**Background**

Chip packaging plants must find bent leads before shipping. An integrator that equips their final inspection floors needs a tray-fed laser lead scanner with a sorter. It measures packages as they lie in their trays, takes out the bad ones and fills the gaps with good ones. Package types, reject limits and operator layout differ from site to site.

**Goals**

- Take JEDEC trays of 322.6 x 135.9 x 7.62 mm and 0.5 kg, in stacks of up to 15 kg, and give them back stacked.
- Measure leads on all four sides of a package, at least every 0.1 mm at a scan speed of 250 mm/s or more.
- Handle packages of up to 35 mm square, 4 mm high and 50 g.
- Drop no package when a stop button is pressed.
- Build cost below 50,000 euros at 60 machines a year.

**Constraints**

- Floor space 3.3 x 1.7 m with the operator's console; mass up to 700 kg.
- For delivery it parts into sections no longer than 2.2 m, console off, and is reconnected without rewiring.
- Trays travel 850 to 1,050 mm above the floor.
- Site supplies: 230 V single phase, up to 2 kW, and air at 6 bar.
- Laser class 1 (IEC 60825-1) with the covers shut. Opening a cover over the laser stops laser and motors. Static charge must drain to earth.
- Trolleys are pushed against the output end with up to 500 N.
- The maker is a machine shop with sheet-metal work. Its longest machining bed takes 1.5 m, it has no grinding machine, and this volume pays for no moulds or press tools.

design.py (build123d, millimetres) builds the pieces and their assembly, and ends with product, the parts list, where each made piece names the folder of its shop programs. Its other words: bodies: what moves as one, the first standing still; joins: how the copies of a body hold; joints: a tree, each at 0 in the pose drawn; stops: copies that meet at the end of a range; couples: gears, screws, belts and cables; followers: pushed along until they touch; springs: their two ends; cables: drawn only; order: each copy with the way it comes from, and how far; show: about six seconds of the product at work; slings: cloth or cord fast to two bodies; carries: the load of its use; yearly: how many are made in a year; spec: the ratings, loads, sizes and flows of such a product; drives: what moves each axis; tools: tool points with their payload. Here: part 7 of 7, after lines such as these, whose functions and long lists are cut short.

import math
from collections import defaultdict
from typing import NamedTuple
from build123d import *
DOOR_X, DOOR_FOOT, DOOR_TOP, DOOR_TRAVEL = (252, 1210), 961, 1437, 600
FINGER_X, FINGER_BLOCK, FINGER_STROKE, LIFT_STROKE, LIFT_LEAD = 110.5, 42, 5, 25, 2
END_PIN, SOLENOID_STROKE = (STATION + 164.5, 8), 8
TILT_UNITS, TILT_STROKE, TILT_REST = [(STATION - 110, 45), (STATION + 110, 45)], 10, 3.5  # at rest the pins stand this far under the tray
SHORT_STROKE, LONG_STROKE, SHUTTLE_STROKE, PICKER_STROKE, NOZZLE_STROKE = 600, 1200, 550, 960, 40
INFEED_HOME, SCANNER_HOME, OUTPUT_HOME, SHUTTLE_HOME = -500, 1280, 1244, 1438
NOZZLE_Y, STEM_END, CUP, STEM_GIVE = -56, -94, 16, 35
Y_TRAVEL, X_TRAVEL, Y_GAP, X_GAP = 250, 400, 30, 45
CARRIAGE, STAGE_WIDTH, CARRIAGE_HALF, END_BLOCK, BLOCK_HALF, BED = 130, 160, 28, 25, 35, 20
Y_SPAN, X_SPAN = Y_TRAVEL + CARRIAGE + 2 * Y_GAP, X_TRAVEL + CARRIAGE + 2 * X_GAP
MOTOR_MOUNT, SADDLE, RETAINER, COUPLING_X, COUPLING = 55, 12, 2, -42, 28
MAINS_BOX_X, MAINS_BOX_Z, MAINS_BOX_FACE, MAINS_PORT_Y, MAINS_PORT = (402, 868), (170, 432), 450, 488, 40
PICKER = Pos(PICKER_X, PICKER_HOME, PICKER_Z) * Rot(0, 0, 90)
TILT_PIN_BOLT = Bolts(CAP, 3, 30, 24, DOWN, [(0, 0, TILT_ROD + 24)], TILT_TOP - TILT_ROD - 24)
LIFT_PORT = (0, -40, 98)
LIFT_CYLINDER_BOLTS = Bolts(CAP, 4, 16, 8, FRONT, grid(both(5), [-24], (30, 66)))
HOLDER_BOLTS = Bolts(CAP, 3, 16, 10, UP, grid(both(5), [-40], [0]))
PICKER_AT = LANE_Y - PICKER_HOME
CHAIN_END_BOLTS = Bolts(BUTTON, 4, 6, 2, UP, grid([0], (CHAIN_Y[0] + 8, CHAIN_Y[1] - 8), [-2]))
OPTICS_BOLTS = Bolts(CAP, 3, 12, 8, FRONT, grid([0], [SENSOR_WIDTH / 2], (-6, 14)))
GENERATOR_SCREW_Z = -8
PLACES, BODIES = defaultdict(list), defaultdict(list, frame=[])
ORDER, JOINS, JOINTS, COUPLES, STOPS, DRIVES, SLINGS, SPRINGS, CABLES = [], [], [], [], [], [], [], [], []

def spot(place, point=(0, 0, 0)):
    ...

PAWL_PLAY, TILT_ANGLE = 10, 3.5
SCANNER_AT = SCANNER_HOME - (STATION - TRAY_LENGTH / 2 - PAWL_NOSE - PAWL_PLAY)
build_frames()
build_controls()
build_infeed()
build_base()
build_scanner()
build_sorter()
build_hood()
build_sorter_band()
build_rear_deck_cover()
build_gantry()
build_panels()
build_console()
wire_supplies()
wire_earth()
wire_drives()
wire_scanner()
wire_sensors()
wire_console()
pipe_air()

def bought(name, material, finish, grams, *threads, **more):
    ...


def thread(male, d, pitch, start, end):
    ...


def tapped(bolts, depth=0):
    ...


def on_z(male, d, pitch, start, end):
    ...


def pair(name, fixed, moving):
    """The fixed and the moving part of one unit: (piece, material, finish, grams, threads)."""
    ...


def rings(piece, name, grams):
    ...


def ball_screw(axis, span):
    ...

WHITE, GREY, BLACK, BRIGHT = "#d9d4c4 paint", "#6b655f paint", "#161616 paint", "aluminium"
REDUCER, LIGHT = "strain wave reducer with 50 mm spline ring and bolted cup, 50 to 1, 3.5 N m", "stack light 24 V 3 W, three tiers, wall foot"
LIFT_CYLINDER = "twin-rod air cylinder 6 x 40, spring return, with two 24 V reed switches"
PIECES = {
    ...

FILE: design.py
    **pair("proportional push solenoid 24 V 18 W, 11 N over a stroke of 10, return spring 1 to 4 N, inside thread M3", ("Tilt solenoid", "steel", "zinc steel", 470),
           ("Tilt plunger", "steel", "steel", 68, tapped(TILT_PIN_BOLT))),
    "Flow control": bought("one-way flow control M5, elbow for 4 mm tube", "brass", "nickel", 8, on_z(True, 5, 0.8, 0, -4)),
    **pair(LIFT_CYLINDER, ("Lift cylinder", "aluminium", "#303438 paint", 110, tapped(LIFT_CYLINDER_BOLTS), thread(False, 5, 0.8, LIFT_PORT, Vector(LIFT_PORT) - (0, 0, 5))),
           ("Lift cylinder rods", "stainless steel", "steel", 32, tapped(HOLDER_BOLTS, 8))),
    "Lift switch": bought(LIFT_CYLINDER, "PA6", "black plastic", 1),
    **pair(f"spring level compensator for a vacuum cup, non-rotating, M10 x 1, stroke {STEM_GIVE}, 1 to 2.5 N", ("Nozzle sleeve", "brass", "nickel", 22, on_z(True, 10, 1, 0, 10)),
           ("Nozzle stem", "stainless steel", "stainless steel", 22, on_z(False, 5, 0.8, 16, 11), on_z(False, 5, 0.8, STEM_END, STEM_END + 5))),
    "Vacuum ejector": bought("vacuum ejector, 0.5 mm nozzle", "PA6", "#2850a0 plastic", 20), "Suction cup": bought("vacuum bellows cup 8 mm, conductive, M5 male", "aluminium", "black rubber", 2, on_z(True, 5, 0.8, 0, 5)),
    "Air fitting": bought("push-in pneumatic fitting M5, 4 mm tube", "brass", "nickel", 4, on_z(True, 5, 0.8, 0, -4)),
    "Bar end plug": bought("finned tube plug 30", "HDPE", "grey plastic", 3, flexible=True),
    **{piece: bought(f"cable grommet for a {hole} mm hole", "rubber", "black rubber", grams) for piece, hole, grams in (("Column grommet", 16, 1), ("Deck grommet", 30, 3), ("Base grommet", 50, 10))},
    "Mains grommet": bought(f"membrane cable grommet for a {MAINS_PORT} mm hole", "rubber", "black rubber", 2),
    **ball_screw("Y", Y_SPAN), **ball_screw("X", X_SPAN), "Ball bush": bought("self-aligning high-load linear ball bush 25 x 40 x 58, 2950 N", "bearing steel", "ground steel", 140),
    **{axis + " guide shaft": bought(f"hardened ground shaft 25 h6 x {span + 2 * END_BLOCK}", "bearing steel", "ground steel", round(3.85 * (span + 2 * END_BLOCK))) for axis, span in (("Y", Y_SPAN), ("X", X_SPAN))},
    **{axis + " scale": bought(f"linear encoder scale 1 um, {travel + 50} long", "stainless steel", "gold", round(0.19 * travel)) for axis, travel in (("Y", Y_TRAVEL), ("X", X_TRAVEL))},
    "Read head": bought("linear encoder read head 5 V, 1 um", "aluminium", "black paint", 40),
    **rings("Screw bearing", "angular contact ball bearing 7001, 12 x 28 x 8", 22), **rings("Tail bearing", "BEARING 6000", 19), **rings("Rotary bearing", "crossed roller bearing 20 x 36 x 8, split outer ring, preloaded, 3.1 kN", 40),
    "Lock nut": bought("self-locking bearing nut M12 x 1", "steel", "black steel", 14, on_z(False, 12, 1, 0, 8)), "Circlip": bought("external circlip DIN 471, 10 x 1", "spring steel", "black steel", 0.45),
    "Coupling": bought("bellows coupling with clamp hubs, 10 to 14", "aluminium", BRIGHT, 35),
    **{axis + " bumper": bought(f"rubber buffer 12 x {gap - RETAINER}, M4 stud", "steel", "black rubber", 6, on_z(True, 4, 0.7, 0, -8)) for axis, gap in (("Y", Y_GAP), ("X", X_GAP))},
    **{axis + " bellows": bought(f"pleated way cover 170 x 62, stroke {travel}", "fabric", "black fabric", round(0.16 * travel)) for axis, travel in (("Y", Y_TRAVEL), ("X", X_TRAVEL))},
    "Chain end": bought("end bracket for cable chain 40 x 20", "steel", "black steel", 40, tapped(CHAIN_END_BOLTS, 4)),
    "Tray": bought("JEDEC matrix tray with 40 packages", "PC", "#282828 plastic", 300),
    **pair("servo motor with encoder, 60 flange, 48 V 200 W, 0.64 N m", ("Stage servo case", "aluminium", "black paint", 720), ("Stage servo rotor", "steel", "steel", 330)),
    **pair("servo motor with encoder, 40 flange, 48 V 30 W, 0.095 N m", ("Turn servo case", "aluminium", "black paint", 240), ("Turn servo rotor", "steel", "steel", 90)),
    "Circular spline": bought(REDUCER, "steel", "steel", 58), "Flexspline": bought(REDUCER, "steel", "steel", 18), "Wave generator": bought(REDUCER, "steel", "steel", 30, thread(False, 3, 0.5, (4, 0, GENERATOR_SCREW_Z), (8, 0, GENERATOR_SCREW_Z))),
    "Laser projector": bought("laser line projector 670 nm 5 mW, 5 V 60 mA", "aluminium", "brass", 60, tapped(OPTICS_BOLTS)),
    "Line camera": bought("profile camera with lens, external trigger, 4000 profiles a second, serial LVDS, 12 V 2 W", "aluminium", "#303438 paint", 80, tapped(OPTICS_BOLTS)),
}

TAKE_UP, HAND_OVER = PAWL_PLAY - 0.1, SCANNER_HOME - OUTPUT_HOME  # a pusher's way until its pawl meets the tray
CLAMPED = 3.7  # a side clamp's way until it meets the tray

product = {
    "name": "Tray-fed laser lead scanner with sorter",
    "yearly": 60,
    "pieces": PIECES,
    "bodies": dict(BODIES),
    "joins": JOINS,
    "joints": JOINTS,
    "stops": STOPS,
    "couples": COUPLES,
    "drives": DRIVES,
    "slings": SLINGS,
    "springs": SPRINGS,
    "tools": [{"on": "Suction cup-1", "at": spot(PICKER, (PICKER_AT, NOZZLE_Y, STEM_END - CUP)), "payload_kg": 0.05}],
    # 230 V, 10 A: gland and shrouded isolator; then, all under the mains cover, filter, breaker, the 24 V supply and, through the contactor, the 48 V supply.
    # A cord each goes from the breaker to the card cage and to the console's outlet strip.
    # Earth: a lead each to both frames, the drive panel, the base plate, the hood, the rear cover, the four lift-off panels and the earth sockets.
    # 48 V, 21 A: 2 x 4 mm2 to the fuse rail; from there 2 x 1.5 mm2 behind 10 A to each of four servo amplifiers (6 A, 18 A peak: scan y, scan x, sensor turn, picker traverse;
    # power and encoder in one 8 mm cable each), and 2 x 0.75 mm2 behind 4 A to each of seven stepper drivers (three pushers, two lifts, two shuttles; a 6 mm cable each).
    # No axis has a brake: the lifts' screws lock themselves.
    # 24 V, 10 A: the safety relay, whose chain runs through both stop buttons and the switches of the door and the tunnel, and drops the contactor and the sensor's 12 V; and the
    # output board (3 A fuse), which feeds two fans and switches seven valves (infeed fingers, output fingers, picker lift, ejector, blow-off, two side clamps), the end pin's
    # solenoid, the two tilt solenoids (0.75 A and a 3 mm cable each, on one MOSFET so that they keep step) and the stack light. These stay on in a stop, so that no package falls; none of them gives over 30 N.
    # Card cage: a 4 mm command cable to each amplifier, driver and the output board; inputs from two read heads, twelve proximity sensors, six tray sensors (both stacks, station,
    # pick line, both shuttles), the picker lift's two switches, buttons, lamps and the vacuum switch; a 6 mm cable with 12 V, strobe and data to the sensor board, which fires the
    # laser and triggers the camera with one pulse; a 10 mm sleeve with signals only to the console's sockets and buttons.
    # All that goes to the sorter is plugged at the plug panel, so that the cabinets part without unwiring.
    # Air: 5.5 bar, and 2 bar for the picker lift. Each cable but the earth leads and the laser's two has several cores, and is drawn as one strand
    "cables": CABLES,
    "order": ORDER,
    "followers": [{"joint": "output pusher pawl", "between": ["Pusher pawl-3", "Tray-1"], "toward": -1}],
    "show": [{"move": {"door": DOOR_TRAVEL, "scan x": 150, "scan y": -50, "end pin": SOLENOID_STROKE, "infeed lift": LIFT_STROKE, "tilt 1": TILT_REST, "tilt 2": TILT_REST}, "seconds": 0.7},
             {"move": {"tilt 1": TILT_STROKE, "tilt 2": TILT_STROKE, "tray.turn": TILT_ANGLE}, "seconds": 0.25},  # the packages settle in their pockets
             {"move": {"tilt 1": TILT_REST, "tilt 2": TILT_REST, "tray.turn": 0}, "seconds": 0.25},
             {"move": {"tilt 1": 0, "tilt 2": 0, "scanner clamp": CLAMPED}, "seconds": 0.15},
             {"move": {"scan x": -150, "infeed lift": 0}, "seconds": 0.6},  # a row of packages
             {"move": {"sensor turn": 90, "scan x": -100, "scanner transport": -TAKE_UP}, "seconds": 0.45},
             {"move": {"scan y": 80}, "seconds": 0.4},  # a column
             {"move": {"end pin": 0, "scanner clamp": 0}, "seconds": 0.1},
             {"move": {"scanner transport": -SCANNER_AT, "tray.slide": SCANNER_AT - TAKE_UP, "infeed pusher": 450, "scan x": 100, "scan y": 0, "sensor turn": 0, "front shuttle": -300, "rear shuttle": -200}, "seconds": 1.1},
             {"move": {"output pusher": HAND_OVER, "picker traverse": 15}, "seconds": 0.15},
             {"move": {"output pusher": HAND_OVER + 313, "tray.slide": SCANNER_AT - TAKE_UP + 313}, "seconds": 0.5},
             {"move": {"output clamp": CLAMPED, "picker lift": NOZZLE_STROKE, "nozzle": 29}, "seconds": 0.25},
             {"move": {"output clamp": 0, "picker lift": 0, "nozzle": 0}, "seconds": 0.25},  # a reject leaves the tray
             {"move": {"picker traverse": 280, "output pusher": SHORT_STROKE, "tray.slide": SCANNER_AT - TAKE_UP + SHORT_STROKE - HAND_OVER}, "seconds": 0.6},
             {"move": {"picker lift": NOZZLE_STROKE, "nozzle": 11}, "seconds": 0.25}, {"move": {"picker lift": 0, "nozzle": 0}, "seconds": 0.25}],
    "carries": [{"on": ["Lift plate-1"], "newtons": 150}, {"on": ["Lift plate-2"], "newtons": 150}],  # a full stack of trays
    "spec": {"grams": 600000,
             "volts": 230, "watts": 2000,
             "flows": [{"of": "air", "bar": 0.8, "in": spot(PICKER, (PICKER_AT, NOZZLE_Y, STEM_END - 9)), "out": spot(PICKER, (PICKER_AT, NOZZLE_Y, 27)), "bore": 1.5}]},
}
